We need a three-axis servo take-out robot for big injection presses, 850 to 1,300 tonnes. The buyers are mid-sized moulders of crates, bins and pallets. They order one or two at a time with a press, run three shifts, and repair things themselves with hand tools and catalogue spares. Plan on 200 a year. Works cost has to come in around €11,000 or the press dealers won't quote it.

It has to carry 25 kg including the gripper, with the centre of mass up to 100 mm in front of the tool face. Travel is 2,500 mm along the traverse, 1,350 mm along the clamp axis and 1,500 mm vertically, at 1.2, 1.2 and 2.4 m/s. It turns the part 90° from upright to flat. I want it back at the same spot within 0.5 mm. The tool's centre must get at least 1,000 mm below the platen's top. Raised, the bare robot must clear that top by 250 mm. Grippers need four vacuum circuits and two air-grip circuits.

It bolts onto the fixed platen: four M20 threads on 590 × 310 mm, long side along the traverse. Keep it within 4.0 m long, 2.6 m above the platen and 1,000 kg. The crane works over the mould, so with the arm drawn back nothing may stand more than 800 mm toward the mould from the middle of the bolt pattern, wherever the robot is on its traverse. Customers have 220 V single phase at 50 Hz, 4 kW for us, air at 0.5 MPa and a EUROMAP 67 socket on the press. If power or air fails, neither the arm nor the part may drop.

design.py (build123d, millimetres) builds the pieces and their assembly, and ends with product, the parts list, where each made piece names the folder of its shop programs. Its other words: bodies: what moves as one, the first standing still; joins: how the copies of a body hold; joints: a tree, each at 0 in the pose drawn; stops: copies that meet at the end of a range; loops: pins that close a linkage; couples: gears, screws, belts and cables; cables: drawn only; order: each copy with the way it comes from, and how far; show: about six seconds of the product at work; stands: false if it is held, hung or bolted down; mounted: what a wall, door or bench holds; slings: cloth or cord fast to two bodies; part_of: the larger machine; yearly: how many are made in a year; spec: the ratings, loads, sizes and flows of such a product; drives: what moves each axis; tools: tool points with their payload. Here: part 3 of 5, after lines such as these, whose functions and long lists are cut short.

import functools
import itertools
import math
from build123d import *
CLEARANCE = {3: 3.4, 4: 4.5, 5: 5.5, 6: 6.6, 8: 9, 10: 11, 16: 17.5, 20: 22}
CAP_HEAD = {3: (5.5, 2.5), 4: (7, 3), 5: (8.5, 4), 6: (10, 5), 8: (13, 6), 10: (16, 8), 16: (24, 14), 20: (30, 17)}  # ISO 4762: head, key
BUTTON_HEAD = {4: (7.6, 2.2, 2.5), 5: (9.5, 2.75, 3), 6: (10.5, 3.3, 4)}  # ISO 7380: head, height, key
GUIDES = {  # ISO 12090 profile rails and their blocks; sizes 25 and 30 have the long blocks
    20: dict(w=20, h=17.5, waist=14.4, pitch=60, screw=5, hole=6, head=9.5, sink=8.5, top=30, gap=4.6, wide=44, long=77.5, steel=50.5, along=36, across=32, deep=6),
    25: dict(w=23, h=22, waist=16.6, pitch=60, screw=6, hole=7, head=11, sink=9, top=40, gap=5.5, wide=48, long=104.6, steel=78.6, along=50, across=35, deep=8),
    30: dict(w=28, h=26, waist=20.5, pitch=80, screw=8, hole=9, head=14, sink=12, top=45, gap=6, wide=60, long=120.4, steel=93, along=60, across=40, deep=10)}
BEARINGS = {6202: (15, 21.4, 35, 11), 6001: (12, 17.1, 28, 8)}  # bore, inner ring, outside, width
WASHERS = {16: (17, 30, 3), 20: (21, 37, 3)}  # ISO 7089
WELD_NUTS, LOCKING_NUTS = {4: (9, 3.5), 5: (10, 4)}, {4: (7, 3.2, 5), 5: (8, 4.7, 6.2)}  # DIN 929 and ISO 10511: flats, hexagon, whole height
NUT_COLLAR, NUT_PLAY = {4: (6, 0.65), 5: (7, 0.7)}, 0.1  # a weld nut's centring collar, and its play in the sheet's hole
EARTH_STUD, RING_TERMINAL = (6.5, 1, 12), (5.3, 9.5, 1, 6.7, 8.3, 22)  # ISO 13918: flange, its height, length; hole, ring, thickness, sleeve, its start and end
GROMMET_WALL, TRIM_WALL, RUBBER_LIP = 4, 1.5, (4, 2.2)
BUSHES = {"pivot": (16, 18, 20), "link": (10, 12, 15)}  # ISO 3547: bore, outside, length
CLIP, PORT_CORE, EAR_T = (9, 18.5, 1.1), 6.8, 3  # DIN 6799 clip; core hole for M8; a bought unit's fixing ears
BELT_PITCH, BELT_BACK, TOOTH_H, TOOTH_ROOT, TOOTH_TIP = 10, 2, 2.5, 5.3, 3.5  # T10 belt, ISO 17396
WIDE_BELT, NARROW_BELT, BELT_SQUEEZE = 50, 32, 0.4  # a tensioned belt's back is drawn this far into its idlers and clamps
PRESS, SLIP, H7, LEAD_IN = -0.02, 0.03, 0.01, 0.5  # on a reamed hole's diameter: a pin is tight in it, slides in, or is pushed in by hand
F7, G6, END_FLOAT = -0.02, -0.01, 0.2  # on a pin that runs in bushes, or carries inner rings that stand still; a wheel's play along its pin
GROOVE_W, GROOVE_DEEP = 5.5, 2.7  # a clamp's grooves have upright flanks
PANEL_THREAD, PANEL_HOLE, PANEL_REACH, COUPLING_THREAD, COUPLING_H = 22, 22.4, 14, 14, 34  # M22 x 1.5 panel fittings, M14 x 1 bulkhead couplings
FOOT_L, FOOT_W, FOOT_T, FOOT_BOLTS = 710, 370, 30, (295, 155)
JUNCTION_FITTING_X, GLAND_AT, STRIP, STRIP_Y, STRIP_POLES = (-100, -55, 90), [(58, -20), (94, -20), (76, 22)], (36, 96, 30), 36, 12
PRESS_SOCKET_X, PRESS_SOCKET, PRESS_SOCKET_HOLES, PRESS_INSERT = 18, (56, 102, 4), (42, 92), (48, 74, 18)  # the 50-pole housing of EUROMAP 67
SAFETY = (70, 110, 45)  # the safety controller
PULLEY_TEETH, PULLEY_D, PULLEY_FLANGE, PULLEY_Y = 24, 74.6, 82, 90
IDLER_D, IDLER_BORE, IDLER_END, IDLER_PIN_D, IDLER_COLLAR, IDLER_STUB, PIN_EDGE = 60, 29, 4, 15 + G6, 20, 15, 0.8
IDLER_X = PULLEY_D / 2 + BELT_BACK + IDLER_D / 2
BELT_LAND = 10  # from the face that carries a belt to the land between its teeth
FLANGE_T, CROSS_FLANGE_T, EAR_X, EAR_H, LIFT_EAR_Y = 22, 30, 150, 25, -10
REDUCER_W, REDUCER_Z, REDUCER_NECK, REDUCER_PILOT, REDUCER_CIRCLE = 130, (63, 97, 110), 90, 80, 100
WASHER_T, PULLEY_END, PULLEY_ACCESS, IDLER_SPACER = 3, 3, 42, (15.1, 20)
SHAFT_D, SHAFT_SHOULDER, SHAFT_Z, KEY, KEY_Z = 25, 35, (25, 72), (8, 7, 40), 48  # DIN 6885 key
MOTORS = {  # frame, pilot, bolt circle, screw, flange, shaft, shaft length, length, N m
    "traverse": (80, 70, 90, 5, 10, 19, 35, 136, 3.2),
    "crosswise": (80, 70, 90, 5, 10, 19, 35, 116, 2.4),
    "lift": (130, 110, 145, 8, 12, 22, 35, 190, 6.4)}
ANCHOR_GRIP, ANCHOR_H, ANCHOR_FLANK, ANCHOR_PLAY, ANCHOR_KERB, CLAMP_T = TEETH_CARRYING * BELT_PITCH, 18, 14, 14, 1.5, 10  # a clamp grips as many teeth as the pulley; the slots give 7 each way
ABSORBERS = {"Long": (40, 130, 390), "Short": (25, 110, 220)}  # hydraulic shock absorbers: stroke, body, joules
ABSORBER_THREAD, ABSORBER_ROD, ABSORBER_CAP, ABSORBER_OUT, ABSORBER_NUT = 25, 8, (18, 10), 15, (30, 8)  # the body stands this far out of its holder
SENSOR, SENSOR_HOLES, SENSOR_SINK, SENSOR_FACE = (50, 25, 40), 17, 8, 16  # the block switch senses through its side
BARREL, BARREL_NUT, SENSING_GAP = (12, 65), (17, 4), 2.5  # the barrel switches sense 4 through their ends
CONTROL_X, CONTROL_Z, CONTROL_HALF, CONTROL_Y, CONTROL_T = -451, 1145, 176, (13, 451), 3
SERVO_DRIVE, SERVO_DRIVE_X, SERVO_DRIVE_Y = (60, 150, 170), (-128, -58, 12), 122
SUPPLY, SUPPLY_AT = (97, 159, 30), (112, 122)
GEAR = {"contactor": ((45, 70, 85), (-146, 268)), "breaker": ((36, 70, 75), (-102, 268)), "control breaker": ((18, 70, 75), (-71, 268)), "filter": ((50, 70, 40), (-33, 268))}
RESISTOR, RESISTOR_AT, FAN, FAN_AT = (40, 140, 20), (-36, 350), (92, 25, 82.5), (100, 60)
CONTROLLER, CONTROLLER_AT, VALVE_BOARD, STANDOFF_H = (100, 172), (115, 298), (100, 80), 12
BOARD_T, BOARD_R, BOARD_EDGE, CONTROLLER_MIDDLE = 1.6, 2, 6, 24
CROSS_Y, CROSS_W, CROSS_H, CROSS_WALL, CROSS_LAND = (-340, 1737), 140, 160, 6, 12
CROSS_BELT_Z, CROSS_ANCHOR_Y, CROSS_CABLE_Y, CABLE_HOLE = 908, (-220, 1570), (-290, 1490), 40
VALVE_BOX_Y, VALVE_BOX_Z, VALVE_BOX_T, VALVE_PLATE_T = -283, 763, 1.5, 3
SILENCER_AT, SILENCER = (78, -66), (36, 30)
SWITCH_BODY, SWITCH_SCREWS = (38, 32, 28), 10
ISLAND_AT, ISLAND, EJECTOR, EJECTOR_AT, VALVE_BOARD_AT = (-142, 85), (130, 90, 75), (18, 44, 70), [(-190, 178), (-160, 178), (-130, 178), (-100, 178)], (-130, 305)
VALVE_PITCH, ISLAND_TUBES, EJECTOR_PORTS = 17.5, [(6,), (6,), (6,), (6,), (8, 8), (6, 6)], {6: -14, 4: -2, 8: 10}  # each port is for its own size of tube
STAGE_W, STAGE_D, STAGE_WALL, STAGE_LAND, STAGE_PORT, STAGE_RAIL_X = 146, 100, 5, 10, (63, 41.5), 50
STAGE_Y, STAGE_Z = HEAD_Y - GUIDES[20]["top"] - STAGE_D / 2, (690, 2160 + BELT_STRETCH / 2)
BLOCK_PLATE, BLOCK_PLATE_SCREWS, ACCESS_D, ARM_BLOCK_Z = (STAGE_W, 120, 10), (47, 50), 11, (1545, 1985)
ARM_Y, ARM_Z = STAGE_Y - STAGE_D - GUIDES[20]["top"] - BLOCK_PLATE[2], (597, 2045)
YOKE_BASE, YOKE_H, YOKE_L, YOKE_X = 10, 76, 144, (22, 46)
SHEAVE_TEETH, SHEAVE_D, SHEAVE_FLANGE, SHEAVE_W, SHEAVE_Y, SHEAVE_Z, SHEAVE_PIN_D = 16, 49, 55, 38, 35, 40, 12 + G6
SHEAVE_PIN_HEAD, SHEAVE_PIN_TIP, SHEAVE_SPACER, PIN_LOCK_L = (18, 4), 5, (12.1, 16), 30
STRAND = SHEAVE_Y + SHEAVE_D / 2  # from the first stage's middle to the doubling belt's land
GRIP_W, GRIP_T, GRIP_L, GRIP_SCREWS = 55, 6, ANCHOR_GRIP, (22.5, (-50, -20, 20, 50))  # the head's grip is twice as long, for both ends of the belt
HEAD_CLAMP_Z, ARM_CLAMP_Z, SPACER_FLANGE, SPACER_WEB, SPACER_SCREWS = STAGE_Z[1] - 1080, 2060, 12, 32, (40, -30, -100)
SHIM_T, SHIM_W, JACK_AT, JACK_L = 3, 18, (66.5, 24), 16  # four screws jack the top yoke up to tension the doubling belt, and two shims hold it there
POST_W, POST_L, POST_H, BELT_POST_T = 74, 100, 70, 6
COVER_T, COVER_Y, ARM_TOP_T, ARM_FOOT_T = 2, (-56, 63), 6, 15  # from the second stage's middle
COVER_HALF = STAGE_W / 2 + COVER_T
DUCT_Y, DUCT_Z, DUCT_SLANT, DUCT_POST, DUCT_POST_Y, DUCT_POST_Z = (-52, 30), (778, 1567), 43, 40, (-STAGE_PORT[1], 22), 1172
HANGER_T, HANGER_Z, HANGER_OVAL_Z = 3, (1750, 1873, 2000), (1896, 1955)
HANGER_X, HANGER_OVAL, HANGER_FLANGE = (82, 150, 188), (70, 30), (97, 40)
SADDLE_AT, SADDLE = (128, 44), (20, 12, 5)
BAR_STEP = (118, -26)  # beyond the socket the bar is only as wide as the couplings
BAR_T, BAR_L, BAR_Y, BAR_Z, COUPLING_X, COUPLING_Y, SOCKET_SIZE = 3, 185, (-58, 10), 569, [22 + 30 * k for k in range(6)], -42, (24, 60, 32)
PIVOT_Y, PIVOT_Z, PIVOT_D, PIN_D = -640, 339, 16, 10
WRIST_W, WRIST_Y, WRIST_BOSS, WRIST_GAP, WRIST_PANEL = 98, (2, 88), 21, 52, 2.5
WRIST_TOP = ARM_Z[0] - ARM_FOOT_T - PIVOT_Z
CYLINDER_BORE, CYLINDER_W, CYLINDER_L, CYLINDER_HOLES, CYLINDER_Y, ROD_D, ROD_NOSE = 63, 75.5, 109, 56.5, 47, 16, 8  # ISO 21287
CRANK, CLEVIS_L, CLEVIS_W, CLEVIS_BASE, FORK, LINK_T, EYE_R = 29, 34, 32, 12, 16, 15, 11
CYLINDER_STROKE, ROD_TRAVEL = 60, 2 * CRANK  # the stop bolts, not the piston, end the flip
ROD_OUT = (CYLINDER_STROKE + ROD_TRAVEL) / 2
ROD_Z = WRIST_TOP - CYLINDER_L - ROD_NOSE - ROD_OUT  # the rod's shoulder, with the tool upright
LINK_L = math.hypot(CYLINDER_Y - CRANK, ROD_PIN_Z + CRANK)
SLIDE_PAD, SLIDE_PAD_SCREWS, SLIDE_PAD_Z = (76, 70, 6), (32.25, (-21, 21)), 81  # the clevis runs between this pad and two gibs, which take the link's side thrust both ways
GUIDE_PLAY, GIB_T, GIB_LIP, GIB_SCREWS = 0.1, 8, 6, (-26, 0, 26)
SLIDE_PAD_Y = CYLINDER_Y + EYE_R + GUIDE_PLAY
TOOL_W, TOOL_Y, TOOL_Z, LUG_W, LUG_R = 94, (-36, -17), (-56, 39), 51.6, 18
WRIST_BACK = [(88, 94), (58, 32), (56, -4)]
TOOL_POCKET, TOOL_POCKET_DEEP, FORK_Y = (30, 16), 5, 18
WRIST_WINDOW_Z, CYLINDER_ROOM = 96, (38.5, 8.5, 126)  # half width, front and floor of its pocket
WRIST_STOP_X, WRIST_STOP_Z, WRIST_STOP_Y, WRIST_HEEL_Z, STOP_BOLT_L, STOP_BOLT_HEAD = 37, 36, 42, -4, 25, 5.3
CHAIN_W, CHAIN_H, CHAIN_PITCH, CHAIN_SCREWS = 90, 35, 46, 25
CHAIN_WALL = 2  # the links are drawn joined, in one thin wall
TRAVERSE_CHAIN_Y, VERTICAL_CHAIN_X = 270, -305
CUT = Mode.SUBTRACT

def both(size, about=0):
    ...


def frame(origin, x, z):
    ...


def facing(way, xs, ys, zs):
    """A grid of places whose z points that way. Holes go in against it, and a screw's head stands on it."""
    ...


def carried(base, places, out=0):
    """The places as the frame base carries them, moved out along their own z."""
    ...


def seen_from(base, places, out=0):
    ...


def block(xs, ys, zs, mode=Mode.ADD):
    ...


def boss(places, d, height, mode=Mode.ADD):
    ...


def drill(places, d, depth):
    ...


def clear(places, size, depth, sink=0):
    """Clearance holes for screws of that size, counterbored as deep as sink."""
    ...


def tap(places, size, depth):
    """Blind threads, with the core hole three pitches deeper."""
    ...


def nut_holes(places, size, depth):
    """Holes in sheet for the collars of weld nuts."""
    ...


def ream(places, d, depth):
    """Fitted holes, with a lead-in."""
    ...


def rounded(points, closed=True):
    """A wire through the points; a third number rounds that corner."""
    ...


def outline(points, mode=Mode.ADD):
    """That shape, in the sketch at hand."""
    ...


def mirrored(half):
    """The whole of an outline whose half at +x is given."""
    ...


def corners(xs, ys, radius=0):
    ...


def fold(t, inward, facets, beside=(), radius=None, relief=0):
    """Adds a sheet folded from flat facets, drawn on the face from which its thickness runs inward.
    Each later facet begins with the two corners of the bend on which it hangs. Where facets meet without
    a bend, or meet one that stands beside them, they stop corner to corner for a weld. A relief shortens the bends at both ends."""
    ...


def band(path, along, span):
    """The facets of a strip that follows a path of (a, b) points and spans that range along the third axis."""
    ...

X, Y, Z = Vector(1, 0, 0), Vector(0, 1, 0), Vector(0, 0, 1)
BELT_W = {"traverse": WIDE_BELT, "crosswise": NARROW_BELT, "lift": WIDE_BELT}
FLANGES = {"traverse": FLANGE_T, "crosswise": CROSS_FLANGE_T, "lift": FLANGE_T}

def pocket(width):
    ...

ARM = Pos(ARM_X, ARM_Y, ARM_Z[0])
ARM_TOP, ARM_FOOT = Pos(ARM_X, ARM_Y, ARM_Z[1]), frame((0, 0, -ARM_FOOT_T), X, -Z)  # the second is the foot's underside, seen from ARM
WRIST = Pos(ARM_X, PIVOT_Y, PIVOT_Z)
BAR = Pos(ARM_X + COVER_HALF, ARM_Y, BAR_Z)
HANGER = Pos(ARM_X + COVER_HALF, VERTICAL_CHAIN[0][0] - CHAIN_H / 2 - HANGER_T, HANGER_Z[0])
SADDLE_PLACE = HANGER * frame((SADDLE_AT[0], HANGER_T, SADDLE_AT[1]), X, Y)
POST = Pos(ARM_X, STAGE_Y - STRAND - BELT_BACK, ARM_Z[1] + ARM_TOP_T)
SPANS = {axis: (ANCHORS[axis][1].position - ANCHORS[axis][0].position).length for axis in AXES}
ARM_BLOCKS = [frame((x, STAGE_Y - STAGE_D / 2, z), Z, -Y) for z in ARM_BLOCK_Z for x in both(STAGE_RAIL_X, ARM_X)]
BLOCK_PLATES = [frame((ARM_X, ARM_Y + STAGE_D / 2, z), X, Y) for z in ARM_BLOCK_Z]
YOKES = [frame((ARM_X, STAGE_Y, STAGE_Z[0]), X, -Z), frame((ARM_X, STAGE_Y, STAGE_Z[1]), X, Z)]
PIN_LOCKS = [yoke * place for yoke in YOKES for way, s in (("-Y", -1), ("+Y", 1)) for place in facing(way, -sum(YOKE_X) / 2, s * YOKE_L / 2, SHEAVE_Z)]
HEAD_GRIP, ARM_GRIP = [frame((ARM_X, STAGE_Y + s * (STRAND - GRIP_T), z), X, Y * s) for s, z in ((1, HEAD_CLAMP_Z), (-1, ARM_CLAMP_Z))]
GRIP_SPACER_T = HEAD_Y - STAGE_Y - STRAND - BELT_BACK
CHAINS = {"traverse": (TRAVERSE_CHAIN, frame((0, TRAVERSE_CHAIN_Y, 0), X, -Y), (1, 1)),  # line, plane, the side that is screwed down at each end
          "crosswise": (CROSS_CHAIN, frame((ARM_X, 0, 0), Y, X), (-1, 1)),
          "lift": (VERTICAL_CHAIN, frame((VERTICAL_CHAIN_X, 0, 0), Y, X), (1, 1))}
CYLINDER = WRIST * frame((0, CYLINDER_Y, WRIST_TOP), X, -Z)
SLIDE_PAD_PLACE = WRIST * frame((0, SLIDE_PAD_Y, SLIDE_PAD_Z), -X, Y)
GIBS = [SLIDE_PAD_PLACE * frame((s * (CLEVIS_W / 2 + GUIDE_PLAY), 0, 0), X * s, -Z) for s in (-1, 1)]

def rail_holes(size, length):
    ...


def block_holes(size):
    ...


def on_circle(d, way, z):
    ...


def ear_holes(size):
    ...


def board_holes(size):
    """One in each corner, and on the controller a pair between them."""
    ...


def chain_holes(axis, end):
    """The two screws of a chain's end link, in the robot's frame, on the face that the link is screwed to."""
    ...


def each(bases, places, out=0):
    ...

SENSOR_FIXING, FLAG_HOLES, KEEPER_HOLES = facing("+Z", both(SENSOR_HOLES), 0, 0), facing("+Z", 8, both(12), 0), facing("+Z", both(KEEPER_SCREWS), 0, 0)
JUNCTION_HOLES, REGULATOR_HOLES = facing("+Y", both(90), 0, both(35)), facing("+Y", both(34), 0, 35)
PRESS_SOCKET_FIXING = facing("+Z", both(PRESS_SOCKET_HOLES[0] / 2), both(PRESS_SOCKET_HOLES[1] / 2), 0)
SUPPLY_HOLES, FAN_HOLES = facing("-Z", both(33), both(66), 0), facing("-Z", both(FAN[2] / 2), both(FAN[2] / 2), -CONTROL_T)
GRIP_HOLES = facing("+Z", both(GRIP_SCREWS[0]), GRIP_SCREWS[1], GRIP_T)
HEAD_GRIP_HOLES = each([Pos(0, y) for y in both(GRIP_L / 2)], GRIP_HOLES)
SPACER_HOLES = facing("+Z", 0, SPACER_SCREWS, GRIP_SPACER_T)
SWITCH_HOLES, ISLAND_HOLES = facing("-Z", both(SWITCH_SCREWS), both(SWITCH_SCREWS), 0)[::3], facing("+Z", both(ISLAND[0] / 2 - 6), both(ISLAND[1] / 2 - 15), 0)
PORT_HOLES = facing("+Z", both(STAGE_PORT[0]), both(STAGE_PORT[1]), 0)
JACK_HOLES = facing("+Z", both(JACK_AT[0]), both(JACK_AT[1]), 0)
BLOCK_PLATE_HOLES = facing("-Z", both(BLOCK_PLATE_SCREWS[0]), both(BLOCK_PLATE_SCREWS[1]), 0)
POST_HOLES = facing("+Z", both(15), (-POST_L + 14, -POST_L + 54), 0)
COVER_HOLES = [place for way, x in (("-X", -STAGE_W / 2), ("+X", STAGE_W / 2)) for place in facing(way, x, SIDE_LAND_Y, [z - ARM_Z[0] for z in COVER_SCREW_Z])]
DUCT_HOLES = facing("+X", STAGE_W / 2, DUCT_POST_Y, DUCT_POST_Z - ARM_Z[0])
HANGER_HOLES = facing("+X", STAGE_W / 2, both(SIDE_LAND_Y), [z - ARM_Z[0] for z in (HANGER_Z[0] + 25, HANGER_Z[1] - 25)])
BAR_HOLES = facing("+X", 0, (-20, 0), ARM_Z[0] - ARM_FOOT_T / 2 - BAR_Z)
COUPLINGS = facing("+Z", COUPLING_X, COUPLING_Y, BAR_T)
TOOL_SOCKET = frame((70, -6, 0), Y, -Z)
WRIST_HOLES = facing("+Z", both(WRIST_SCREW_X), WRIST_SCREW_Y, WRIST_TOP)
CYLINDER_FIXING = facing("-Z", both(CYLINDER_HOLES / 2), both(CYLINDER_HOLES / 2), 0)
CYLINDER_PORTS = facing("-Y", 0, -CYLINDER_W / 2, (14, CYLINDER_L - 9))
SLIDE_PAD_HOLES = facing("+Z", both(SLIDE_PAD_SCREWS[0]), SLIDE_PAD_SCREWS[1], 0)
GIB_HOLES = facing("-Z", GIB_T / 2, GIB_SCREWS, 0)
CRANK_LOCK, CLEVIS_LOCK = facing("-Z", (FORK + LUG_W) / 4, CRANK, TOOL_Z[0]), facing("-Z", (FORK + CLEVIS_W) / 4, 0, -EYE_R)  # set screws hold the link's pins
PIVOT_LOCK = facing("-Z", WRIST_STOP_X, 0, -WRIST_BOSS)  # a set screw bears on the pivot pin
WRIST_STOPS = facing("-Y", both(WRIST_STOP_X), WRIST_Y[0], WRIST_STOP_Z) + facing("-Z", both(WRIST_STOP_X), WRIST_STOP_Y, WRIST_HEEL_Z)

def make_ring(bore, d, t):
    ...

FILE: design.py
def make_yoke():
    with BuildPart() as yoke:
        with BuildSketch():
            RectangleRounded(STAGE_W, STAGE_D, 2)
        extrude(amount=YOKE_BASE)
        for s in (-1, 1):
            block([x * s for x in YOKE_X], both(YOKE_L / 2), (0, YOKE_H))
        fillet([edge for edge in yoke.edges().filter_by(Axis.Z) if abs(abs(edge.center().Y) - STAGE_D / 2) < 0.1 and abs(edge.center().X) < YOKE_X[1] + 1], 3.5)
        clear(carried(Pos(), PORT_HOLES, YOKE_BASE), 8, YOKE_BASE)
        drill(carried(Pos(), JACK_HOLES, YOKE_BASE), 6, YOKE_BASE)
        ream(facing("+X", YOKE_X[1], both(SHEAVE_Y), SHEAVE_Z), BEARINGS[6001][0] + H7, 2 * YOKE_X[1])
        drill(seen_from(YOKES[0], PIN_LOCKS[:2]), 6, YOKE_L / 2 - SHEAVE_Y)
    return yoke.part


def make_belt_shim():
    with BuildPart() as shim:
        with BuildSketch():
            outline(corners((STAGE_W / 2 - SHIM_W, STAGE_W / 2), both(STAGE_D / 2), 2))
            for (x, y), size in ((STAGE_PORT, 8), (JACK_AT, 6)):  # it slides in past the screws
                with Locations(*[(x - SHIM_W / 2, side) for side in both(y)]):
                    SlotCenterToCenter(SHIM_W, CLEARANCE[size], mode=CUT)
        extrude(amount=SHIM_T)
    return shim.part


def make_sheave_pin():
    reach = YOKE_X[1]
    with BuildPart() as pin:
        boss([Pos(0, 0, -reach - SHEAVE_PIN_TIP)], SHEAVE_PIN_D, 2 * reach + SHEAVE_PIN_TIP)
        boss([Pos(0, 0, reach)], *SHEAVE_PIN_HEAD)
        rims = pin.edges().filter_by(GeomType.CIRCLE).sort_by(Axis.Z)
        chamfer([rims[0], rims[-1]], PIN_EDGE)
        with BuildSketch(Plane.XY.offset(-reach)):  # groove for a DIN 6799 clip
            Circle(SHEAVE_PIN_D)
            Circle(CLIP[0] / 2, mode=CUT)
        extrude(amount=-CLIP[2] - 0.05, mode=CUT)
    return pin.part


def make_sheave_spacer():
    return make_ring(*SHEAVE_SPACER, YOKE_X[0] - (SHEAVE_W + END_FLOAT) / 2)


def make_sheave_sleeve():  # it keeps the inner rings apart
    return make_ring(*SHEAVE_SPACER, SHEAVE_W - 2 * BEARINGS[6001][3])


def make_grip(length, holes):
    with BuildPart() as plate:
        block(both(GRIP_W / 2), both(length / 2), (0, GRIP_T))
        with BuildSketch(Plane.XY.offset(GRIP_T)):
            with GridLocations(0, BELT_PITCH, 1, length // BELT_PITCH):
                RectangleRounded(NARROW_BELT + 4.4, GROOVE_W, 2.1)
        extrude(amount=-GROOVE_DEEP, mode=CUT)
        drill(holes, 5, GRIP_T)
    return plate.part


def make_head_grip():
    return make_grip(2 * GRIP_L, HEAD_GRIP_HOLES)


def make_arm_grip():
    return make_grip(GRIP_L, GRIP_HOLES)


def make_grip_spacer():
    with BuildPart() as spacer:
        block(both(GRIP_W / 2), both(GRIP_L), (0, SPACER_FLANGE))
        block(both(SPACER_WEB / 2), both(GRIP_L), (0, GRIP_SPACER_T))
        clear(carried(Pos(), HEAD_GRIP_HOLES, SPACER_FLANGE - GRIP_T), 5, SPACER_FLANGE)
        drill(SPACER_HOLES, 8, GRIP_SPACER_T)
    return spacer.part


def make_belt_post():
    low = ARM_CLAMP_Z - GRIP_L / 2 - POST.position.Z
    with BuildPart() as post:
        with BuildSketch(Plane.XZ):
            outline(mirrored([(GRIP_W / 2, low, 2), (GRIP_W / 2, 0, 2), (POST_W / 2, 0), (POST_W / 2, POST_H)]))
        extrude(amount=BELT_POST_T)
        clear(seen_from(POST, carried(ARM_GRIP, GRIP_HOLES), BELT_BACK + BELT_POST_T), 5, BELT_POST_T)
    return post.part


def make_post_foot():
    with BuildPart() as foot:
        block(both(POST_W / 2), (-POST_L, -BELT_POST_T), (0, BELT_POST_T))
        clear(carried(Pos(), POST_HOLES, BELT_POST_T), 6, BELT_POST_T)
    return foot.part


def make_post_rib():
    t, clip = BELT_POST_T, 2 * BELT_POST_T  # its corner clears the weld
    with BuildPart() as rib:
        with BuildSketch():
            outline([(-clip, t), (-t, clip), (-t, POST_H), (-POST_L / 2, POST_H), (-POST_L, t + 8), (-POST_L, t)])
        extrude(amount=t)
    return rib.part


def make_block_plate():
    with BuildPart() as plate:
        with BuildSketch():
            RectangleRounded(*BLOCK_PLATE[:2], 3)
        extrude(amount=BLOCK_PLATE[2])
        drill(BLOCK_PLATE_HOLES, 6, BLOCK_PLATE[2])
        clear(seen_from(BLOCK_PLATES[0], each(ARM_BLOCKS[:2], block_holes(20)), BLOCK_PLATE[2]), 5, BLOCK_PLATE[2], 5.5)
    return plate.part


def make_arm_top():
    with BuildPart() as plate:
        with BuildSketch():
            RectangleRounded(STAGE_W, STAGE_D, 2)
        extrude(amount=ARM_TOP_T)
        clear(carried(Pos(), PORT_HOLES, ARM_TOP_T), 8, ARM_TOP_T)
        drill(seen_from(ARM_TOP, carried(POST, POST_HOLES)), 6, ARM_TOP_T)
    return plate.part


def make_arm_foot():
    with BuildPart() as plate:
        with BuildSketch():
            outline(corners(both(COVER_HALF), COVER_Y, 4))
        extrude(amount=-ARM_FOOT_T)
        clear(carried(ARM_FOOT, PORT_HOLES), 8, ARM_FOOT_T, 8.5)
        clear(seen_from(ARM, carried(WRIST, WRIST_HOLES), ARM_FOOT_T), 5, ARM_FOOT_T, 5.5)
        clear(seen_from(ARM, carried(CYLINDER, CYLINDER_FIXING), ARM_FOOT_T), 8, ARM_FOOT_T, 8.5)
        tap(seen_from(ARM, carried(BAR, BAR_HOLES)), 5, 12)
    return plate.part


def make_arm_cover():
    front, back = COVER_Y
    with BuildPart() as cover:
        facets = band([(-COVER_HALF, back), (-COVER_HALF, front), (COVER_HALF, front), (COVER_HALF, back)], "Z", (0, ARM_Z[1] - ARM_Z[0]))
        fold(COVER_T, Y, [facets[1], facets[0][::-1], facets[2]])
        clear(carried(Pos(), COVER_HOLES + HANGER_HOLES, COVER_T), 5, COVER_T)
        clear(carried(Pos(), DUCT_HOLES, COVER_T), 4, COVER_T)
    return cover.part


def make_duct():
    (low, high), root, x = [z - ARM_Z[0] for z in DUCT_Z], COVER_HALF, COVER_HALF + DUCT_POST + VALVE_BOX_T
    with BuildPart() as duct:
        web = [(x, y, z) for y, z in corners(DUCT_Y, (low, high))]
        fold(VALVE_BOX_T, -X, [web] + [[(x, y, low), (x, y, high), (root, y, high + DUCT_SLANT), (root, y, low - DUCT_SLANT)] for y in DUCT_Y])
        clear(carried(Pos(), DUCT_HOLES, x - STAGE_W / 2), 4, VALVE_BOX_T)
    return duct.part


def make_hanger():
    (neck, chin, edge), (_, shoulder, top) = HANGER_X, [z - HANGER_Z[0] for z in HANGER_Z]
    shape = [(0, 0), (chin, 0), (edge, 60), (edge, top), (neck + 12, top), (neck, top - 12), (neck, shoulder), (0, shoulder)]
    with BuildPart() as hanger:
        fold(HANGER_T, Y, [[(x, 0, z) for x, z in shape]] + [[(x, 0, low), (x, 0, high), (x, deep, high), (x, deep, low)] for x, low, high, deep in
                                                            ((0, 0, shoulder, HANGER_FLANGE[0]), (edge, 72, top, HANGER_FLANGE[1]))])
        with BuildSketch(Plane.XZ):
            with Locations(*[(VERTICAL_CHAIN_X - HANGER.position.X, z - HANGER_Z[0]) for z in HANGER_OVAL_Z]):
                SlotOverall(*HANGER_OVAL)
        extrude(amount=-HANGER_T, mode=CUT)
        clear(seen_from(HANGER, carried(ARM, HANGER_HOLES), COVER_T + HANGER_T), 5, HANGER_T)
        clear(seen_from(HANGER, chain_holes("lift", 0) + [SADDLE_PLACE]), 5, HANGER_T)
    return hanger.part


def make_coupling_bar():
    with BuildPart() as bar:
        fold(BAR_T, Z, band([(BAR_L, 0), (0, 0), (0, ARM_Z[0] - BAR_Z)], "Y", BAR_Y))
        block((BAR_STEP[0], BAR_L), (BAR_STEP[1], BAR_Y[1]), (0, BAR_T), CUT)
        clear(carried(Pos(), BAR_HOLES, BAR_T), 5, BAR_T)
        drill(COUPLINGS, COUPLING_THREAD + 0.4, BAR_T)
        nut_holes(carried(TOOL_SOCKET, ear_holes(SOCKET_SIZE), -EAR_T), 4, BAR_T)
    return bar.part


# ================================================================ wrist
def make_wrist_body():
    front, half, (room, floor_y, floor_z) = WRIST_Y[0], WRIST_W / 2, CYLINDER_ROOM
    with BuildPart() as body:
        with BuildSketch(Plane.YZ):
            outline([(front, WRIST_TOP), (WRIST_Y[1], WRIST_TOP), (*WRIST_BACK[0], 30), (*WRIST_BACK[1], 30), (*WRIST_BACK[2], 4), (front, WRIST_HEEL_Z)])
            Circle(WRIST_BOSS)
            fillet([v for v in vertices() if abs(math.hypot(v.X, v.Y) - WRIST_BOSS) < 0.01 and v.X > 0 and v.Y != 0], 8.5)
        extrude(amount=half, both=True)
        with BuildSketch(Plane.XZ.offset(-floor_y)):  # the cylinder's pocket
            outline([(-room, WRIST_TOP), (-room, floor_z, 10), (room, floor_z, 10), (room, WRIST_TOP)])
            outline(corners(both(WRIST_GAP / 2), (0, floor_z)))
        extrude(amount=-WRIST_Y[1], mode=CUT)
        block(both(room), (SLIDE_PAD_Y, WRIST_Y[1]), (0, WRIST_TOP), CUT)  # ledges for the slide pad
        with BuildSketch(Plane.XZ):
            outline([(-WRIST_GAP / 2, -WRIST_BOSS), (WRIST_GAP / 2, -WRIST_BOSS), (WRIST_GAP / 2, WRIST_WINDOW_Z, 8.5), (-WRIST_GAP / 2, WRIST_WINDOW_Z, 8.5)])
        extrude(amount=WRIST_Y[1], both=True, mode=CUT)
        with BuildSketch(Plane.XZ.offset(-front)):  # sunk panels
            outline(corners(both(WRIST_GAP / 2), (138, 205), 4.5))
        extrude(amount=-WRIST_PANEL, mode=CUT)
        for x, way in ((half, -1), (-half, 1)):
            with BuildSketch(Plane.YZ.offset(x)):
                outline([(13, 205, 5), (13, 40, 5), (46, 40, 5), (76, 104, 5), (56, 104, 5), (56, 126, 5), (77, 126, 5), (77, 205, 5)])
            extrude(amount=way * WRIST_PANEL, mode=CUT)
        ream(facing("+X", half, 0, 0), PIVOT_D + H7, WRIST_W)
        drill(PIVOT_LOCK, 6, WRIST_BOSS)
        tap(WRIST_HOLES, 5, 14)
        tap(WRIST_STOPS, 8, 20)
        tap(seen_from(WRIST, carried(SLIDE_PAD_PLACE, SLIDE_PAD_HOLES)), 5, 12)
    return body.part


def make_tool_block():
    (face, back), (low, high), half = TOOL_Y, TOOL_Z, TOOL_W / 2
    with BuildPart() as tool:
        block(both(half), TOOL_Y, TOOL_Z)
        drill(facing("+X", half, 0, 0), 2 * WRIST_BOSS + 2, TOOL_W)  # room for the wrist's bosses
        with BuildSketch(Plane.YZ):
            outline([(back, low), (CRANK + EYE_R, low, 4), (CRANK + EYE_R, -CRANK + EYE_R, EYE_R), (LUG_R, -CRANK + EYE_R, 6.5), (LUG_R, LUG_R, LUG_R),
                     (back, LUG_R, 6.5), (back, high), (face, high), (face, low)])
        extrude(amount=LUG_W / 2, both=True)
        block(both(FORK / 2), (FORK_Y, CRANK + EYE_R), (low, 0), CUT)
        ream(facing("+X", LUG_W / 2, 0, 0) + facing("-X", -LUG_W / 2, 0, 0), BUSHES["pivot"][1], LUG_W / 2)
        ream(facing("+X", LUG_W / 2, CRANK, -CRANK), PIN_D + H7, LUG_W)
        drill(CRANK_LOCK, 6, -low - CRANK)
        middle = (low + high) / 2
        with BuildSketch(Plane.XZ.offset(-face)):  # pockets for the nuts of a gripper frame
            with Locations((0, middle)), GridLocations(32, 44, 2, 2):
                SlotOverall(*TOOL_POCKET, 90)
        extrude(amount=-TOOL_POCKET_DEEP, mode=CUT)
        tap(facing("-Y", both(37), face, both(37, middle)), 8, 12)  # all are blind, so that no gripper's screw reaches a stop bolt
        tap(facing("-Y", both(37), face, both(14, middle)), 6, 9)
        tap(facing("-Y", both(16), face, middle), 6, 14)
    return tool.part


def make_clevis():
    with BuildPart() as clevis:
        block(both(CLEVIS_W / 2), both(EYE_R), (-EYE_R, CLEVIS_L))
        block(both(FORK / 2), both(EYE_R), (-EYE_R, CLEVIS_L - CLEVIS_BASE), CUT)
        ream(facing("+X", CLEVIS_W / 2, 0, 0), PIN_D + H7, CLEVIS_W)
        drill(CLEVIS_LOCK, 4, EYE_R)
        clear([Pos(0, 0, CLEVIS_L)], 10, CLEVIS_BASE)
    return clevis.part


def make_slide_pad():
    w, l, t = SLIDE_PAD
    with BuildPart() as pad:
        block(both(w / 2), both(l / 2), (0, t))
        clear(carried(Pos(), SLIDE_PAD_HOLES, t), 5, t)
        clear(seen_from(SLIDE_PAD_PLACE, each(GIBS, GIB_HOLES), t), 4, t)
    return pad.part


def make_gib():
    gap, length = 2 * (EYE_R + GUIDE_PLAY), both(SLIDE_PAD[1] / 2)
    with BuildPart() as gib:
        block((0, GIB_T), length, (0, gap + GIB_LIP))
        block((-GIB_LIP, 0), length, (gap, gap + GIB_LIP))
        tap(GIB_HOLES, 4, 12)
    return gib.part


def make_link():
    with BuildPart() as link:
        with BuildSketch():
            with Locations((LINK_L / 2, 0)):
                SlotCenterToCenter(LINK_L, 2 * EYE_R - 2)
        extrude(amount=LINK_T / 2, both=True)
        ream(facing("+Z", (0, LINK_L), 0, LINK_T / 2), BUSHES["link"][1], LINK_T)
    return link.part


# ================================================================ circuit boards, bare
def make_board(size):
    with BuildPart() as board:
        with BuildSketch():
            RectangleRounded(*size, BOARD_R)
        extrude(amount=BOARD_T)
        drill(carried(Pos(), board_holes(size), BOARD_T), 3.2, BOARD_T)
    return board.part


def make_controller_board():
    return make_board(CONTROLLER)


def make_valve_board():
    return make_board(VALVE_BOARD)


# ================================================================ bought: guides
def rail_section(guide, play=0):
    w, waist, h = guide["w"] / 2 + play, guide["waist"] / 2 + play, guide["h"]
    return mirrored([(w, -play), (w, h * 0.45), (waist, h * 0.58), (waist, h * 0.68), (w, h * 0.8), (w, h * 0.95 + play), (w - h * 0.05, h + play)])


def make_rail(size, length):
    guide = GUIDES[size]
    with BuildPart() as rail:
        with BuildSketch(Plane.YZ):
            outline(rail_section(guide))
        extrude(amount=length / 2, both=True)
        with Locations(*carried(Pos(0, 0, guide["h"]), rail_holes(size, length))):
            CounterBoreHole(guide["hole"] / 2, guide["head"] / 2, guide["sink"], guide["h"])
    return rail.part


def end_caps(guide):
    """Adds a guide block's ball returns and wipers, and its grease nipple."""
    for s in (-1, 1):
        with BuildSketch(Plane.YZ.offset(s * guide["steel"] / 2)) as section:
            outline(corners(both(guide["wide"] / 2 - 0.5), (guide["gap"], guide["top"] - 1.5), 2))
            outline(rail_section(guide, 0.15), CUT)
        extrude(section.sketch, s * (guide["long"] - guide["steel"]) / 2)
    boss(facing("+X", guide["long"] / 2, 0, (guide["h"] + guide["top"]) / 2), 6, 6)


def return_tubes(guide, mode):
    boss(facing("+X", -guide["steel"] / 2, both(guide["wide"] / 2 - 7), guide["h"] * 0.6), 7, guide["steel"], mode)


def make_guide_block(size, capped=True):
    guide = GUIDES[size]
    with BuildPart() as runner:
        with BuildSketch(Plane.YZ):
            outline(corners(both(guide["wide"] / 2), (guide["gap"], guide["top"]), 1))
            outline(rail_section(guide, 0.15), CUT)
        extrude(amount=guide["steel"] / 2, both=True)
        drill(block_holes(size), guide["screw"], guide["deep"])
        if capped:
            end_caps(guide)
        else:
            return_tubes(guide, CUT)
    return runner.part


def make_ball_returns(size):
    with BuildPart() as returns:
        return_tubes(GUIDES[size], Mode.ADD)
        end_caps(GUIDES[size])
    return returns.part


# ---------------------------------------------------------------- belts and pulleys
def toothed(start, end):
    """The corners of the teeth that stand on the right of a straight run."""
    start, run = Vector(*start), Vector(*end) - Vector(*start)
    along, out = run.normalized(), run.normalized().cross(Z)
    tooth = [(-TOOTH_ROOT, 0), (-TOOTH_TIP, TOOTH_H), (TOOTH_TIP, TOOTH_H), (TOOTH_ROOT, 0)]
    return [tuple(start + along * ((k + 0.5) * BELT_PITCH + w / 2) + out * h)[:2] for k in range(round(run.length / BELT_PITCH)) for w, h in tooth]

def make_belt(axis):  # an open belt from clamp to clamp; it is drawn straight under the drive too
    start, end, back = -SPANS[axis] - ANCHOR_GRIP, ANCHOR_GRIP, BELT_LAND + BELT_BACK + BELT_SQUEEZE
    with BuildPart() as belt:
        with BuildSketch(Plane.XZ):
            Polygon((start, back), (start, BELT_LAND), *toothed((start, BELT_LAND), (end, BELT_LAND)), (end, BELT_LAND), (end, back), align=None)
        extrude(amount=BELT_W[axis] / 2, both=True)
    return belt.part


def wrapped_teeth(centre, d, teeth, start, angle):
    """Adds to the sketch the teeth that lie in a pulley's grooves."""
    with Locations(centre), PolarLocations(d / 2, teeth * angle // 360, start + 180 / teeth, angle):
        Polygon((1, -TOOTH_ROOT / 2), (1, TOOTH_ROOT / 2), (-0.2, TOOTH_ROOT / 2), (-TOOTH_H, TOOTH_TIP / 2), (-TOOTH_H, -TOOTH_TIP / 2), (-0.2, -TOOTH_ROOT / 2), align=None)


def make_belt_wrap(axis):  # the same belt round the pulley; it is drawn closed where it meets the straight run
    def side(back, teeth=()):
        idler, pulley = IDLER_D / 2 + BELT_BACK - back, PULLEY_D / 2 + back
        return mirrored([(IDLER_X, -idler), (pulley, -idler, idler), *teeth, (pulley, PULLEY_Y + pulley, pulley)])

    with BuildPart() as belt:
        with BuildSketch(Plane.XY.offset(pocket(BELT_W[axis]) / 2)):
            outline(side(0, toothed((PULLEY_D / 2, PULLEY_Y), (PULLEY_D / 2, 0))[::-1]) + side(BELT_BACK)[::-1])
            wrapped_teeth((0, PULLEY_Y), PULLEY_D, PULLEY_TEETH, 0, 180)
            outline(corners(both(IDLER_X - 9), (-IDLER_D / 2, 1.3 - IDLER_D / 2)))
            outline(corners(both(EAR_X), (-IDLER_D, BELT_SQUEEZE - IDLER_D / 2)), CUT)
        extrude(amount=BELT_W[axis] / 2, both=True)
    return belt.part


def make_doubling_belt():  # an open belt whose ends butt in the middle of the head's grip; it is drawn closed
    low, high, r = -SHEAVE_Z, STAGE_Z[1] - STAGE_Z[0] + SHEAVE_Z, SHEAVE_D / 2
    with BuildPart() as belt:
        with BuildSketch(Plane.YZ):
            outline(corners(both(STRAND + BELT_BACK), (low - r - BELT_BACK, high + r + BELT_BACK), r + BELT_BACK))
            half = [(STRAND, high + r, r), *toothed((STRAND, high), (STRAND, low)), (STRAND, low - r, r), *toothed((SHEAVE_Y, low - r), (-SHEAVE_Y, low - r))]
            outline(half + [(-p[0], low + high - p[1], *p[2:]) for p in half], CUT)
            for k, centre in enumerate(((SHEAVE_Y, high), (-SHEAVE_Y, high), (-SHEAVE_Y, low), (SHEAVE_Y, low))):
                wrapped_teeth(centre, SHEAVE_D, SHEAVE_TEETH, 90 * k, 90)
        extrude(amount=NARROW_BELT / 2, both=True)
    return belt.part


def toothed_rim(teeth, d, flange, middle, width):
    """Adds a T10 rim between two flanges."""
    with BuildSketch(Plane.XY.offset(middle)) as rim:
        Circle(d / 2)
        with PolarLocations(d / 2, teeth, 180 / teeth):
            Polygon((1, -3), (1, 3), (0, 3), (-GROOVE_DEEP, 2), (-GROOVE_DEEP, -2), (0, -3), align=None, mode=CUT)
    extrude(rim.sketch, width / 2 + 0.5, both=True)
    boss([Pos(0, 0, middle - width / 2 - 2), Pos(0, 0, middle + width / 2 + 0.5)], flange, 1.5)


def pulley_ends(axis):
    return SHAFT_Z[0] - FLANGES[axis], pocket(BELT_W[axis]) - PULLEY_END


def make_pulley(axis):
    start, end = pulley_ends(axis)
    with BuildPart() as pulley:
        toothed_rim(PULLEY_TEETH, PULLEY_D, PULLEY_FLANGE, pocket(BELT_W[axis]) / 2, BELT_W[axis])
        boss([Pos(0, 0, start)], 45, end - start)
        drill([Pos(0, 0, end)], SHAFT_D + H7, end - start)
        block(both(KEY[0] / 2), (0, SHAFT_D / 2 + 3.3), (start, end), CUT)
    return pulley.part


def make_sheave():
    bore, ring, seat, deep = BEARINGS[6001]
    with BuildPart() as sheave:
        toothed_rim(SHEAVE_TEETH, SHEAVE_D, SHEAVE_FLANGE, 0, NARROW_BELT)
        boss([Pos(0, 0, -SHEAVE_W / 2)], seat + 10, SHEAVE_W)
        drill([Pos(0, 0, SHEAVE_W / 2)], seat - 5, SHEAVE_W)
        drill([Pos(0, 0, SHEAVE_W / 2), Pos(0, 0, deep - SHEAVE_W / 2)], seat + PRESS, deep)
    return sheave.part


def make_inner_ring(number):
    bore, ring, seat, width = BEARINGS[number]
    return make_ring(bore, ring, width)


def make_outer_ring(number):
    bore, ring, seat, width = BEARINGS[number]
    return make_ring(ring + 0.4, seat, width)


KEY_SEAT = frame((0, SHAFT_D / 2 - 4, KEY_Z), Z, Y)


def make_key():
    with BuildPart() as key:
        with BuildSketch():
            SlotOverall(KEY[2], KEY[0])
        extrude(amount=KEY[1])
        chamfer(key.faces().sort_by(Axis.Z)[0].edges() + key.faces().sort_by(Axis.Z)[-1].edges(), 0.3)
    return key.part


# ---------------------------------------------------------------- reducers and motors
CARRIER, INPUT_HUB = (50, 20), 40  # the planet carrier and the input hub
HUB_SCREW, SET_SCREW_L = facing("+X", INPUT_HUB / 2, 0, -85)[0], 8
REDUCER_HOLES = on_circle(REDUCER_CIRCLE, "+Z", 0)


def motor_holes(axis):
    return on_circle(MOTORS[axis][2], "-Z", 0)


def make_reducer_case(axis):
    side, pilot, circle, size = MOTORS[axis][:4]
    body, neck, back = REDUCER_Z
    with BuildPart() as case:
        with BuildSketch():
            RectangleRounded(REDUCER_W, REDUCER_W, 3)
        extrude(amount=-body)
        with BuildSketch(Plane.XZ):
            r = REDUCER_NECK / 2
            outline([(0, -body), (r + 8, -body), (r + 8, -body - 9), (r, -body - 11), (r, -body - 17), (r + 5, -body - 19), (r + 5, -body - 25), (r, -body - 27), (r, -neck), (0, -neck)])
        revolve(axis=Axis.Z)
        with BuildSketch(Plane.XY.offset(-neck)):
            RectangleRounded(max(side, REDUCER_NECK), max(side, REDUCER_NECK), 5)
        extrude(amount=neck - back)
        boss([Pos()], REDUCER_PILOT, 8)
        drill([Pos(0, 0, 8)], SHAFT_SHOULDER + 0.1, 8 + back)
        boss([Pos(0, 0, -body - 0.1)], CARRIER[0] + 0.1, CARRIER[1] + 0.2, CUT)
        boss([Pos(0, 0, -back)], INPUT_HUB + 0.1, back - body, CUT)
        boss([Pos(0, 0, -back)], pilot + SLIP, 4, CUT)
        boss([HUB_SCREW * Pos(0, 0, -2)], 7, REDUCER_NECK / 2, CUT)
        drill(REDUCER_HOLES, 8, 16)
        drill(carried(Pos(0, 0, -back), motor_holes(axis)), size, back - neck)
    return case.part


def make_reducer_output():
    with BuildPart() as shaft:
        boss([Pos(0, 0, -REDUCER_Z[0])], SHAFT_D, REDUCER_Z[0] + SHAFT_Z[1])
        chamfer(shaft.edges().sort_by(Axis.Z)[-1], 1)
        boss([Pos(0, 0, -REDUCER_Z[0])], SHAFT_SHOULDER, REDUCER_Z[0] + SHAFT_Z[0])
        boss([Pos(0, 0, -REDUCER_Z[0])], *CARRIER)
        with BuildSketch(Plane(KEY_SEAT)):
            SlotOverall(KEY[2], KEY[0])
        extrude(amount=KEY[1], mode=CUT)
        drill([Pos(0, 0, SHAFT_Z[1])], 8, 25)
    return shaft.part


def make_reducer_input(axis):
    shaft, reach = MOTORS[axis][5:7]
    mouth = 4 - REDUCER_Z[2]
    with BuildPart() as hub:
        boss([Pos(0, 0, mouth)], INPUT_HUB, -REDUCER_Z[0] - 0.2 - mouth)
        boss([Pos(0, 0, mouth)], shaft + 0.02, reach - 3, CUT)
        block(both(3.02), (0, shaft / 2 + 2.8), (mouth, mouth + reach - 3), CUT)
        drill([HUB_SCREW], 6, INPUT_HUB / 2)
    return hub.part


def motor_plugs(axis):
    """The power plug and the encoder plug."""
    side, length = MOTORS[axis][0], MOTORS[axis][7]
    return facing("+Y", 0, side / 2, (52 - length, 16 - length))


def make_motor_case(axis):
    side, pilot, circle, size, flange, shaft, reach, length, torque = MOTORS[axis]
    notch = math.floor(circle / 2 / math.sqrt(2) - CAP_HEAD[size][0] / 2 - 2)
    with BuildPart() as case:
        with BuildSketch():
            RectangleRounded(side, side, 4)
        extrude(amount=-length)
        for z in (-flange - 8, 32 - length):  # joints between the end shields and the stator
            with BuildSketch(Plane.XY.offset(z)):
                Rectangle(side, side)
                Rectangle(side - 2, side - 2, mode=CUT)
            extrude(amount=1, mode=CUT)
        with BuildSketch(Plane.XY.offset(-flange)):
            with GridLocations(2 * notch + side, 2 * notch + side, 2, 2):
                RectangleRounded(side, side, 4)
        extrude(amount=-length, mode=CUT)
        boss([Pos()], pilot, 3)
        with Locations(*motor_plugs(axis)):
            Box(22, 20, 26)
        drill([Pos(0, 0, 3)], shaft + 0.1, 30)
        boss([Pos(0, 0, 39.9 - length)], side / 2 + 0.1, length - 59.8, CUT)
        clear(carried(Pos(), motor_holes(axis), flange), size, flange)
    return case.part


def make_motor_rotor(axis):
    side, pilot, circle, size, flange, shaft, reach, length, torque = MOTORS[axis]
    with BuildPart() as rotor:
        boss([Pos(0, 0, 40 - length)], side / 2, length - 60)
        boss([Pos(0, 0, -20)], shaft, 20 + reach)
        block(both(3), (0, shaft / 2 + 2.5), (7, reach - 2))
    return rotor.part


# ---------------------------------------------------------------- cable chains
def chain_point(axis, distance, out=0, across=0):
    """A place that far along a chain's middle line, in the chain's plane, and the way along it."""
    line = rounded(CHAINS[axis][0], closed=False)
    u = distance / line.length
    return line @ u + Z.cross(line % u) * out + Z * across, line % u


def make_chain(axis):
    points, plane, mounts = CHAINS[axis]
    line = rounded(points, closed=False)
    pitch = (line.length - 2 * CHAIN_PITCH) / round(line.length / CHAIN_PITCH - 2)
    joints = [chain_point(axis, CHAIN_PITCH + k * pitch) for k in range(round(line.length / CHAIN_PITCH - 1))]
    with BuildPart() as chain:
        for wall, mode in ((0, Mode.ADD), (CHAIN_WALL, CUT)):
            with BuildSketch(Plane(line @ 0, Z, line % 0)):
                Rectangle(CHAIN_W - 2 * wall, CHAIN_H - 2 * wall)
            sweep(path=line, mode=mode)
        with Locations(*[frame(here, way, Z) for here, way in joints[1:-1]]):  # gaps between the cross bars
            Box(pitch * 0.56, CHAIN_H + 10, CHAIN_W - 20, mode=CUT)
        for mount, distance in zip(mounts, (CHAIN_PITCH / 2, line.length - CHAIN_PITCH / 2)):  # the end links are open over their screws
            with Locations(frame(*chain_point(axis, distance, -mount * CHAIN_H / 2), Z)):
                Box(CHAIN_PITCH + 1, 10, CHAIN_W - 20, mode=CUT)
        for s in (-1, 1):  # the links' round ends and pivots
            with BuildSketch(Plane.XY.offset(s * CHAIN_W / 2)):
                with Locations(*[here for here, way in joints]):
                    Circle(CHAIN_H / 2 - 1.5)
                    Circle(CHAIN_H / 2 - 4, mode=CUT)
                    Circle(7)
            extrude(amount=-s, mode=CUT)
        clear(seen_from(plane, chain_holes(axis, 0) + chain_holes(axis, 1), CHAIN_WALL), 5, CHAIN_WALL)
    return chain.part


# ---------------------------------------------------------------- electric and pneumatic units
def eared_case(size):
    """Adds a case that stands on two fixing ears."""
    with BuildSketch() as plan:
        RectangleRounded(*size[:2], 2)
    extrude(plan.sketch, size[2])
    block(both(min(size[0], 30) / 2 - 2), both(size[1] / 2 + 13), (0, EAR_T))
    clear(ear_holes(size), 4, EAR_T)


def make_servo_drive():
    w, l, h = SERVO_DRIVE
    with BuildPart() as drive:
        eared_case((w, l, h - 12))
        for y, length in ((-52, 30), (-14, 30), (22, 24), (54, 24)):  # plugs: mains, motor, encoder, bus
            block((2, 18), both(length / 2, y), (h - 12, h))
        with Locations((-w / 2, 0, h / 2)), GridLocations(0, 12, 1, 11):  # heat sink
            Box(24, 7, h, mode=CUT)
    return drive.part


def make_switchgear(name):
    w, l, h = GEAR[name][0]
    with BuildPart() as gear:
        eared_case((w, l, h))
        for s in (-1, 1):  # terminal steps
            block(both(w / 2), (s * (l / 2 - 14), s * l / 2), (h - 18, h), CUT)
            drill(facing("+Z", both(w / 4), s * (l / 2 - 7), h - 18), 7, 5)
    return gear.part


def make_terminal_strip():
    with BuildPart() as strip:
        eared_case(STRIP)
        with Locations((0, 0, STRIP[2])), GridLocations(STRIP[0] - 12, STRIP[1] / STRIP_POLES, 2, STRIP_POLES):
            Hole(2.5, 6)
    return strip.part


def make_resistor():
    with BuildPart() as resistor:
        eared_case(RESISTOR)
        with Locations((0, 0, RESISTOR[2])), GridLocations(7, 0, 5, 1):
            Box(3, RESISTOR[1], 5, mode=CUT)
    return resistor.part


def make_supply():
    w, l, h = SUPPLY
    with BuildPart() as supply:
        block(both(w / 2), both(l / 2), (0, h))
        block((-w / 2, w / 2 - 20), (l / 2 - 14, l / 2), (h - 14, h), CUT)
        drill(facing("+Z", [10 * k - 42 for k in range(7)], l / 2 - 7, h - 14), 6, 3)
        drill(SUPPLY_HOLES, 3, 5)
    return supply.part


def make_fan():
    side, deep, _ = FAN
    with BuildPart() as fan:
        with BuildSketch():
            RectangleRounded(side, side, 4)
            Circle(side / 2 - 2, mode=CUT)
        extrude(amount=deep)
        boss([Pos()], 36, deep - 2)
        with PolarLocations(31, 7), Locations(Location((0, 0, deep / 2), (40, 0, 0))):
            Box(29, 20, 1.2)
        clear(FAN_HOLES, 4, CONTROL_T + deep)
    return fan.part


def push_in(places, tube, length):
    """Adds push-in ports for that size of tube."""
    boss(places, tube + 4, length)
    drill(carried(Pos(), places, length), tube + 0.1, length - 2)


def make_valve_island():
    w, l, h = ISLAND
    with BuildPart() as island:
        block(both(w / 2), both(l / 2), (0, EAR_T))
        block(both(w / 2 - 12), both(l / 2), (0, 30))
        with Locations((0, 0, 30)), GridLocations(VALVE_PITCH, 0, len(ISLAND_TUBES), 1):  # six solenoid valves
            Box(16, l, h - 42, align=(Align.CENTER, Align.CENTER, Align.MIN))
        for k, tubes in enumerate(ISLAND_TUBES):
            for tube, y in zip(tubes, (10, -10)):
                push_in(facing("+Z", VALVE_PITCH * (k - 2.5), y, h - 12), tube, 12)
        push_in(facing("+X", w / 2 - 12, 0, 20), 12, 12)
        clear(carried(Pos(), ISLAND_HOLES, EAR_T), 4, EAR_T)
    return island.part


def make_ejector():
    w, l, h = EJECTOR
    with BuildPart() as ejector:
        eared_case((w, l, h - 12))
        for tube, y in EJECTOR_PORTS.items():  # air, gauge, vacuum
            push_in(facing("+Z", 0, y, h - 12), tube, 12)
    return ejector.part


def make_pressure_switch():
    w, l, h = SWITCH_BODY
    with BuildPart() as switch:
        with BuildSketch():
            RectangleRounded(w, l, 2)
        extrude(amount=h)
        block(both(w / 2 - 3), (-7, l / 2 - 3), (h - 1, h), CUT)
        boss(facing("+Z", (-11, 0, 11), -11.5, h), 5, 1)  # keys
        drill(SWITCH_HOLES, 3, 6)
    return switch.part


def make_display():
    w, l, h = SWITCH_BODY
    with BuildPart() as display:
        block(both(w / 2 - 3), (-7, l / 2 - 3), (h - 1, h))
    return display.part


def make_sensor():
    w, l, h = SENSOR
    with BuildPart() as sensor:
        with BuildSketch():
            RectangleRounded(w, l, 2)
        extrude(amount=h)
        clear(carried(Pos(), SENSOR_FIXING, h), 4, h, SENSOR_SINK)
        drill(facing("+Y", 0, l / 2, h / 2), SENSOR_FACE, 0.3)
    return sensor.part


def make_barrel_switch():
    d, length = BARREL
    with BuildPart() as switch:
        boss([Pos(0, 0, -length)], d, length)
        chamfer(switch.edges().filter_by(GeomType.CIRCLE), 0.6)
    return switch.part


def make_absorber(kind):  # its plunger is drawn out, and the axes' ranges end where it is met
    stroke, body, joules = ABSORBERS[kind]
    with BuildPart() as absorber:
        boss([Pos(0, 0, ABSORBER_OUT - body)], ABSORBER_THREAD, body)
        chamfer(absorber.edges().filter_by(GeomType.CIRCLE), 1)
        boss([Pos(0, 0, ABSORBER_OUT)], ABSORBER_ROD, stroke)
        boss([Pos(0, 0, ABSORBER_OUT + stroke)], *ABSORBER_CAP)
    return absorber.part


def make_safety_controller():
    w, l, h = SAFETY
    with BuildPart() as unit:
        eared_case(SAFETY)
        with Locations((0, 0, h)), GridLocations(w - 12, 5, 2, 20):  # terminals
            Hole(1.5, 5)
    return unit.part


def make_press_socket():  # its contacts are not drawn
    (w, l, t), (insert_w, insert_l, reach) = PRESS_SOCKET, PRESS_INSERT
    with BuildPart() as socket:
        for size, z, height, mode in (((w, l), 0, t, Mode.ADD), ((w, insert_l + 8), t, 24, Mode.ADD), ((insert_w, insert_l), 0, -reach, Mode.ADD), ((insert_w, insert_l), t + 12, 12, CUT)):
            with BuildSketch(Plane.XY.offset(z)):
                RectangleRounded(*size, 2)
            extrude(amount=height, mode=mode)
        clear(carried(Pos(), PRESS_SOCKET_FIXING, t), 4, t)
    return socket.part


def make_silencer():
    with BuildPart() as silencer:
        boss([Pos()], *SILENCER)
        chamfer(silencer.edges().sort_by(Axis.Z)[-1], 2)
        boss([Pos(0, 0, -PANEL_REACH)], PANEL_THREAD, PANEL_REACH)
        drill([Pos(0, 0, SILENCER[1] - 4)], 15, SILENCER[1] + PANEL_REACH)
    return silencer.part


def make_saddle():  # the tubes are tied to it
    l, w, h = SADDLE
    with BuildPart() as saddle:
        block(both(l / 2), both(w / 2), (0, h))
        block(both(l / 2 - 3), both(w / 2), (CHAIN_WALL, h), CUT)
        clear([Pos(0, 0, CHAIN_WALL)], 5, CHAIN_WALL)
    return saddle.part


def make_tool_socket():
    with BuildPart() as socket:
        eared_case(SOCKET_SIZE)
        drill(facing("+Z", both(4), [8 * k - 20 for k in range(6)], SOCKET_SIZE[2]), 4, 8)
    return socket.part


def hexagon(flats, z, height):
    with BuildSketch(Plane.XY.offset(z)) as plan:
        RegularPolygon(flats / 2, 6, major_radius=False)
    extrude(plan.sketch, height)


def make_nut(thread, flats, height):
    with BuildPart() as nut:
        hexagon(flats, 0, height)
        drill([Pos(0, 0, height)], thread, height)
    return nut.part


def make_weld_nut(size):
    (flats, height), (collar, deep) = WELD_NUTS[size], NUT_COLLAR[size]
    with BuildPart() as nut:
        hexagon(flats, 0, height)
        boss([Pos(0, 0, -deep)], collar, deep)
        drill([Pos(0, 0, height)], size, height + deep)
    return nut.part


def make_panel_socket():
    with BuildPart() as socket:
        boss([Pos(0, 0, -PANEL_REACH)], PANEL_THREAD, PANEL_REACH + 18)
        hexagon(27, 0, 4)
        drill([Pos(0, 0, 18)], 18, 10)
        block(both(1.5), (7, 9.5), (8, 18))  # key
        with PolarLocations(4.5, 6):
            boss([Pos(0, 0, 8)], 1.6, 7)
    return socket.part


def make_stop_button():
    with BuildPart() as button:
        boss([Pos(0, 0, 22)], 40, 12)
        fillet(button.edges().sort_by(Axis.Z)[-1], 6)
        boss([Pos(0, 0, -PANEL_REACH)], PANEL_THREAD, PANEL_REACH + 22)
        boss([Pos()], 29, 9)
        block(both(7), both(7), (-40, -PANEL_REACH))
    return button.part


def make_gland():
    with BuildPart() as gland:
        boss([Pos(0, 0, -PANEL_REACH)], PANEL_THREAD, PANEL_REACH + 26)
        hexagon(27, 0, 5)
        hexagon(25, 10, 12)
        drill([Pos(0, 0, 26)], 15, PANEL_REACH + 26)
    return gland.part


def make_regulator():
    with BuildPart() as regulator:
        block(both(42), (0, EAR_T), (20, 50))
        block(both(25), (0, 54), both(25))
        boss([Pos(0, 30, 25)], 34, 40)  # knob
        boss([Pos(0, 30, -125)], 42, 100)  # bowl
        boss(facing("+Y", 0, 54, 0), 40, 18)  # gauge
        boss(facing("+X", 25, 30, 0) + facing("-X", -25, 30, 0), 20, 20)  # ports
        block((26, 44), (21, 63), (8, 26))  # pressure switch
        clear(carried(Pos(), REGULATOR_HOLES, EAR_T), 6, EAR_T)
    return regulator.part


def make_coupling():
    with BuildPart() as coupling:
        boss([Pos(0, 0, -PANEL_REACH)], COUPLING_THREAD, PANEL_REACH + COUPLING_H)
        hexagon(19, 0, 8)
        boss([Pos(0, 0, 13)], 17, COUPLING_H - 16)
        boss([Pos(0, 0, -32)], 9, 32)
        drill([Pos(0, 0, COUPLING_H)], 8.2, 16)
        drill([Pos(0, 0, COUPLING_H)], 5, COUPLING_H + 32)
    return coupling.part


PISTON_Z, PISTON_H, PORT_THREAD = 15, 15, 9.73  # the piston when drawn in; G1/8 ports


def make_cylinder():
    with BuildPart() as cylinder:
        with BuildSketch():
            RectangleRounded(CYLINDER_W, CYLINDER_W, 7)
        extrude(amount=CYLINDER_L)
        boss([Pos(0, 0, PISTON_Z)], CYLINDER_BORE, PISTON_H + CYLINDER_STROKE, CUT)
        drill([Pos(0, 0, CYLINDER_L)], ROD_D + 0.1, CYLINDER_L / 2)
        drill(CYLINDER_FIXING, 8, 17)
        drill(CYLINDER_PORTS, PORT_THREAD, 5.5)
        for z in (PISTON_Z, PISTON_Z + CYLINDER_STROKE):  # a magnetic switch at each end
            block((-24, -19), (-CYLINDER_W / 2 - 3, -CYLINDER_W / 2), (z - 4, z + 20))
    return cylinder.part


def make_piston_rod():
    start, end = PISTON_Z + ROD_OUT, WRIST_TOP - ROD_Z
    with BuildPart() as rod:
        boss([Pos(0, 0, start)], CYLINDER_BORE - 0.1, PISTON_H)
        boss([Pos(0, 0, start)], ROD_D, end - start)
        drill([Pos(0, 0, end)], 10, 16)
    return rod.part


PILOT_Z = (15, 24)  # an elbow's branch and its pilot port


def make_elbow():
    with BuildPart() as elbow:
        boss([Pos(0, 0, -5)], PORT_THREAD, 33)
        hexagon(13, 0, 5)
        boss([Pos(0, 0, 28)], 7, 7)  # the throttle's knob
        push_in(facing("+X", 0, 0, 12), 6, 19)
        push_in(facing("-X", 0, 0, PILOT_Z), 4, 13)
        drill([Pos(0, 0, PILOT_Z[0])], 5, PILOT_Z[0] + 5)
    return elbow.part


# ---------------------------------------------------------------- fasteners
def shank(size, length):
    boss([Pos(0, 0, -length)], size, length)
    chamfer(edges().filter_by(GeomType.CIRCLE).sort_by(Axis.Z)[0], 0.6)


def key_socket(flats, top, depth):
    with BuildSketch(Plane.XY.offset(top)) as plan:
        RegularPolygon(flats / 2, 6, major_radius=False)
    extrude(plan.sketch, -depth, mode=CUT)


def make_screw(size, length):
    head, key = CAP_HEAD[size]
    with BuildPart() as screw:
        shank(size, length)
        boss([Pos()], head, size)
        chamfer(screw.edges().sort_by(Axis.Z)[-1], size * 0.09)
        key_socket(key, size, size * 0.55)
    return screw.part


def make_platen_screw():  # M20 x 60; the 27 of it that go into the press's platen are not drawn
    return make_screw(20, FOOT_T + WASHERS[20][2])


def make_button_screw(size, length):
    head, height, key = BUTTON_HEAD[size]
    with BuildPart() as screw:
        shank(size, length)
        with BuildSketch(Plane.XZ):
            with BuildLine():
                Polyline((head * 0.2, height), (0, height), (0, 0), (head / 2, 0), (head / 2, height * 0.15))
                RadiusArc((head / 2, height * 0.15), (head * 0.2, height), -head * 0.7)
            make_face()
        revolve(axis=Axis.Z)
        key_socket(key, height, height * 0.6)
    return screw.part


def make_set_screw(length, size=6):
    with BuildPart() as screw:
        shank(size, length)
        key_socket(size / 2, 0, size / 2)
    return screw.part


def make_stop_bolt():
    with BuildPart() as bolt:
        shank(8, STOP_BOLT_L)
        hexagon(13, 0, STOP_BOLT_HEAD)
    return bolt.part


def make_locking_nut(size):
    flats, body, height = LOCKING_NUTS[size]
    with BuildPart() as nut:
        hexagon(flats, 0, body)
        boss([Pos()], flats - 0.5, height)
        drill([Pos(0, 0, height)], size, height)
    return nut.part


def make_earth_stud():
    flange, height, length = EARTH_STUD
    with BuildPart() as stud:
        boss([Pos()], 5, length)
        chamfer(stud.edges().sort_by(Axis.Z)[-1], 0.5)
        boss([Pos()], flange, height)
    return stud.part


def make_ring_terminal():
    hole, ring, t, sleeve, start, end = RING_TERMINAL
    with BuildPart() as terminal:
        boss([Pos()], ring, t)
        block((0, start + 1), both(2.4), (0, t))
        boss(facing("+X", start, 0, sleeve / 2 - 0.5), sleeve, end - start)
        drill(facing("+X", end, 0, sleeve / 2 - 0.5), 4, end - start - 2)
        drill([Pos(0, 0, t)], hole, t)
    return terminal.part


def make_grommet():
    lip, t = RUBBER_LIP
    with BuildPart() as grommet:
        boss([Pos(), Pos(0, 0, -CROSS_WALL - t)], CABLE_HOLE + 2 * lip, t)
        fillet(grommet.edges().filter_by(GeomType.CIRCLE), 0.4 * t)
        boss([Pos(0, 0, -CROSS_WALL)], CABLE_HOLE, CROSS_WALL)
        drill([Pos(0, 0, t)], CABLE_HOLE - 2 * GROMMET_WALL, CROSS_WALL + 2 * t)
    return grommet.part
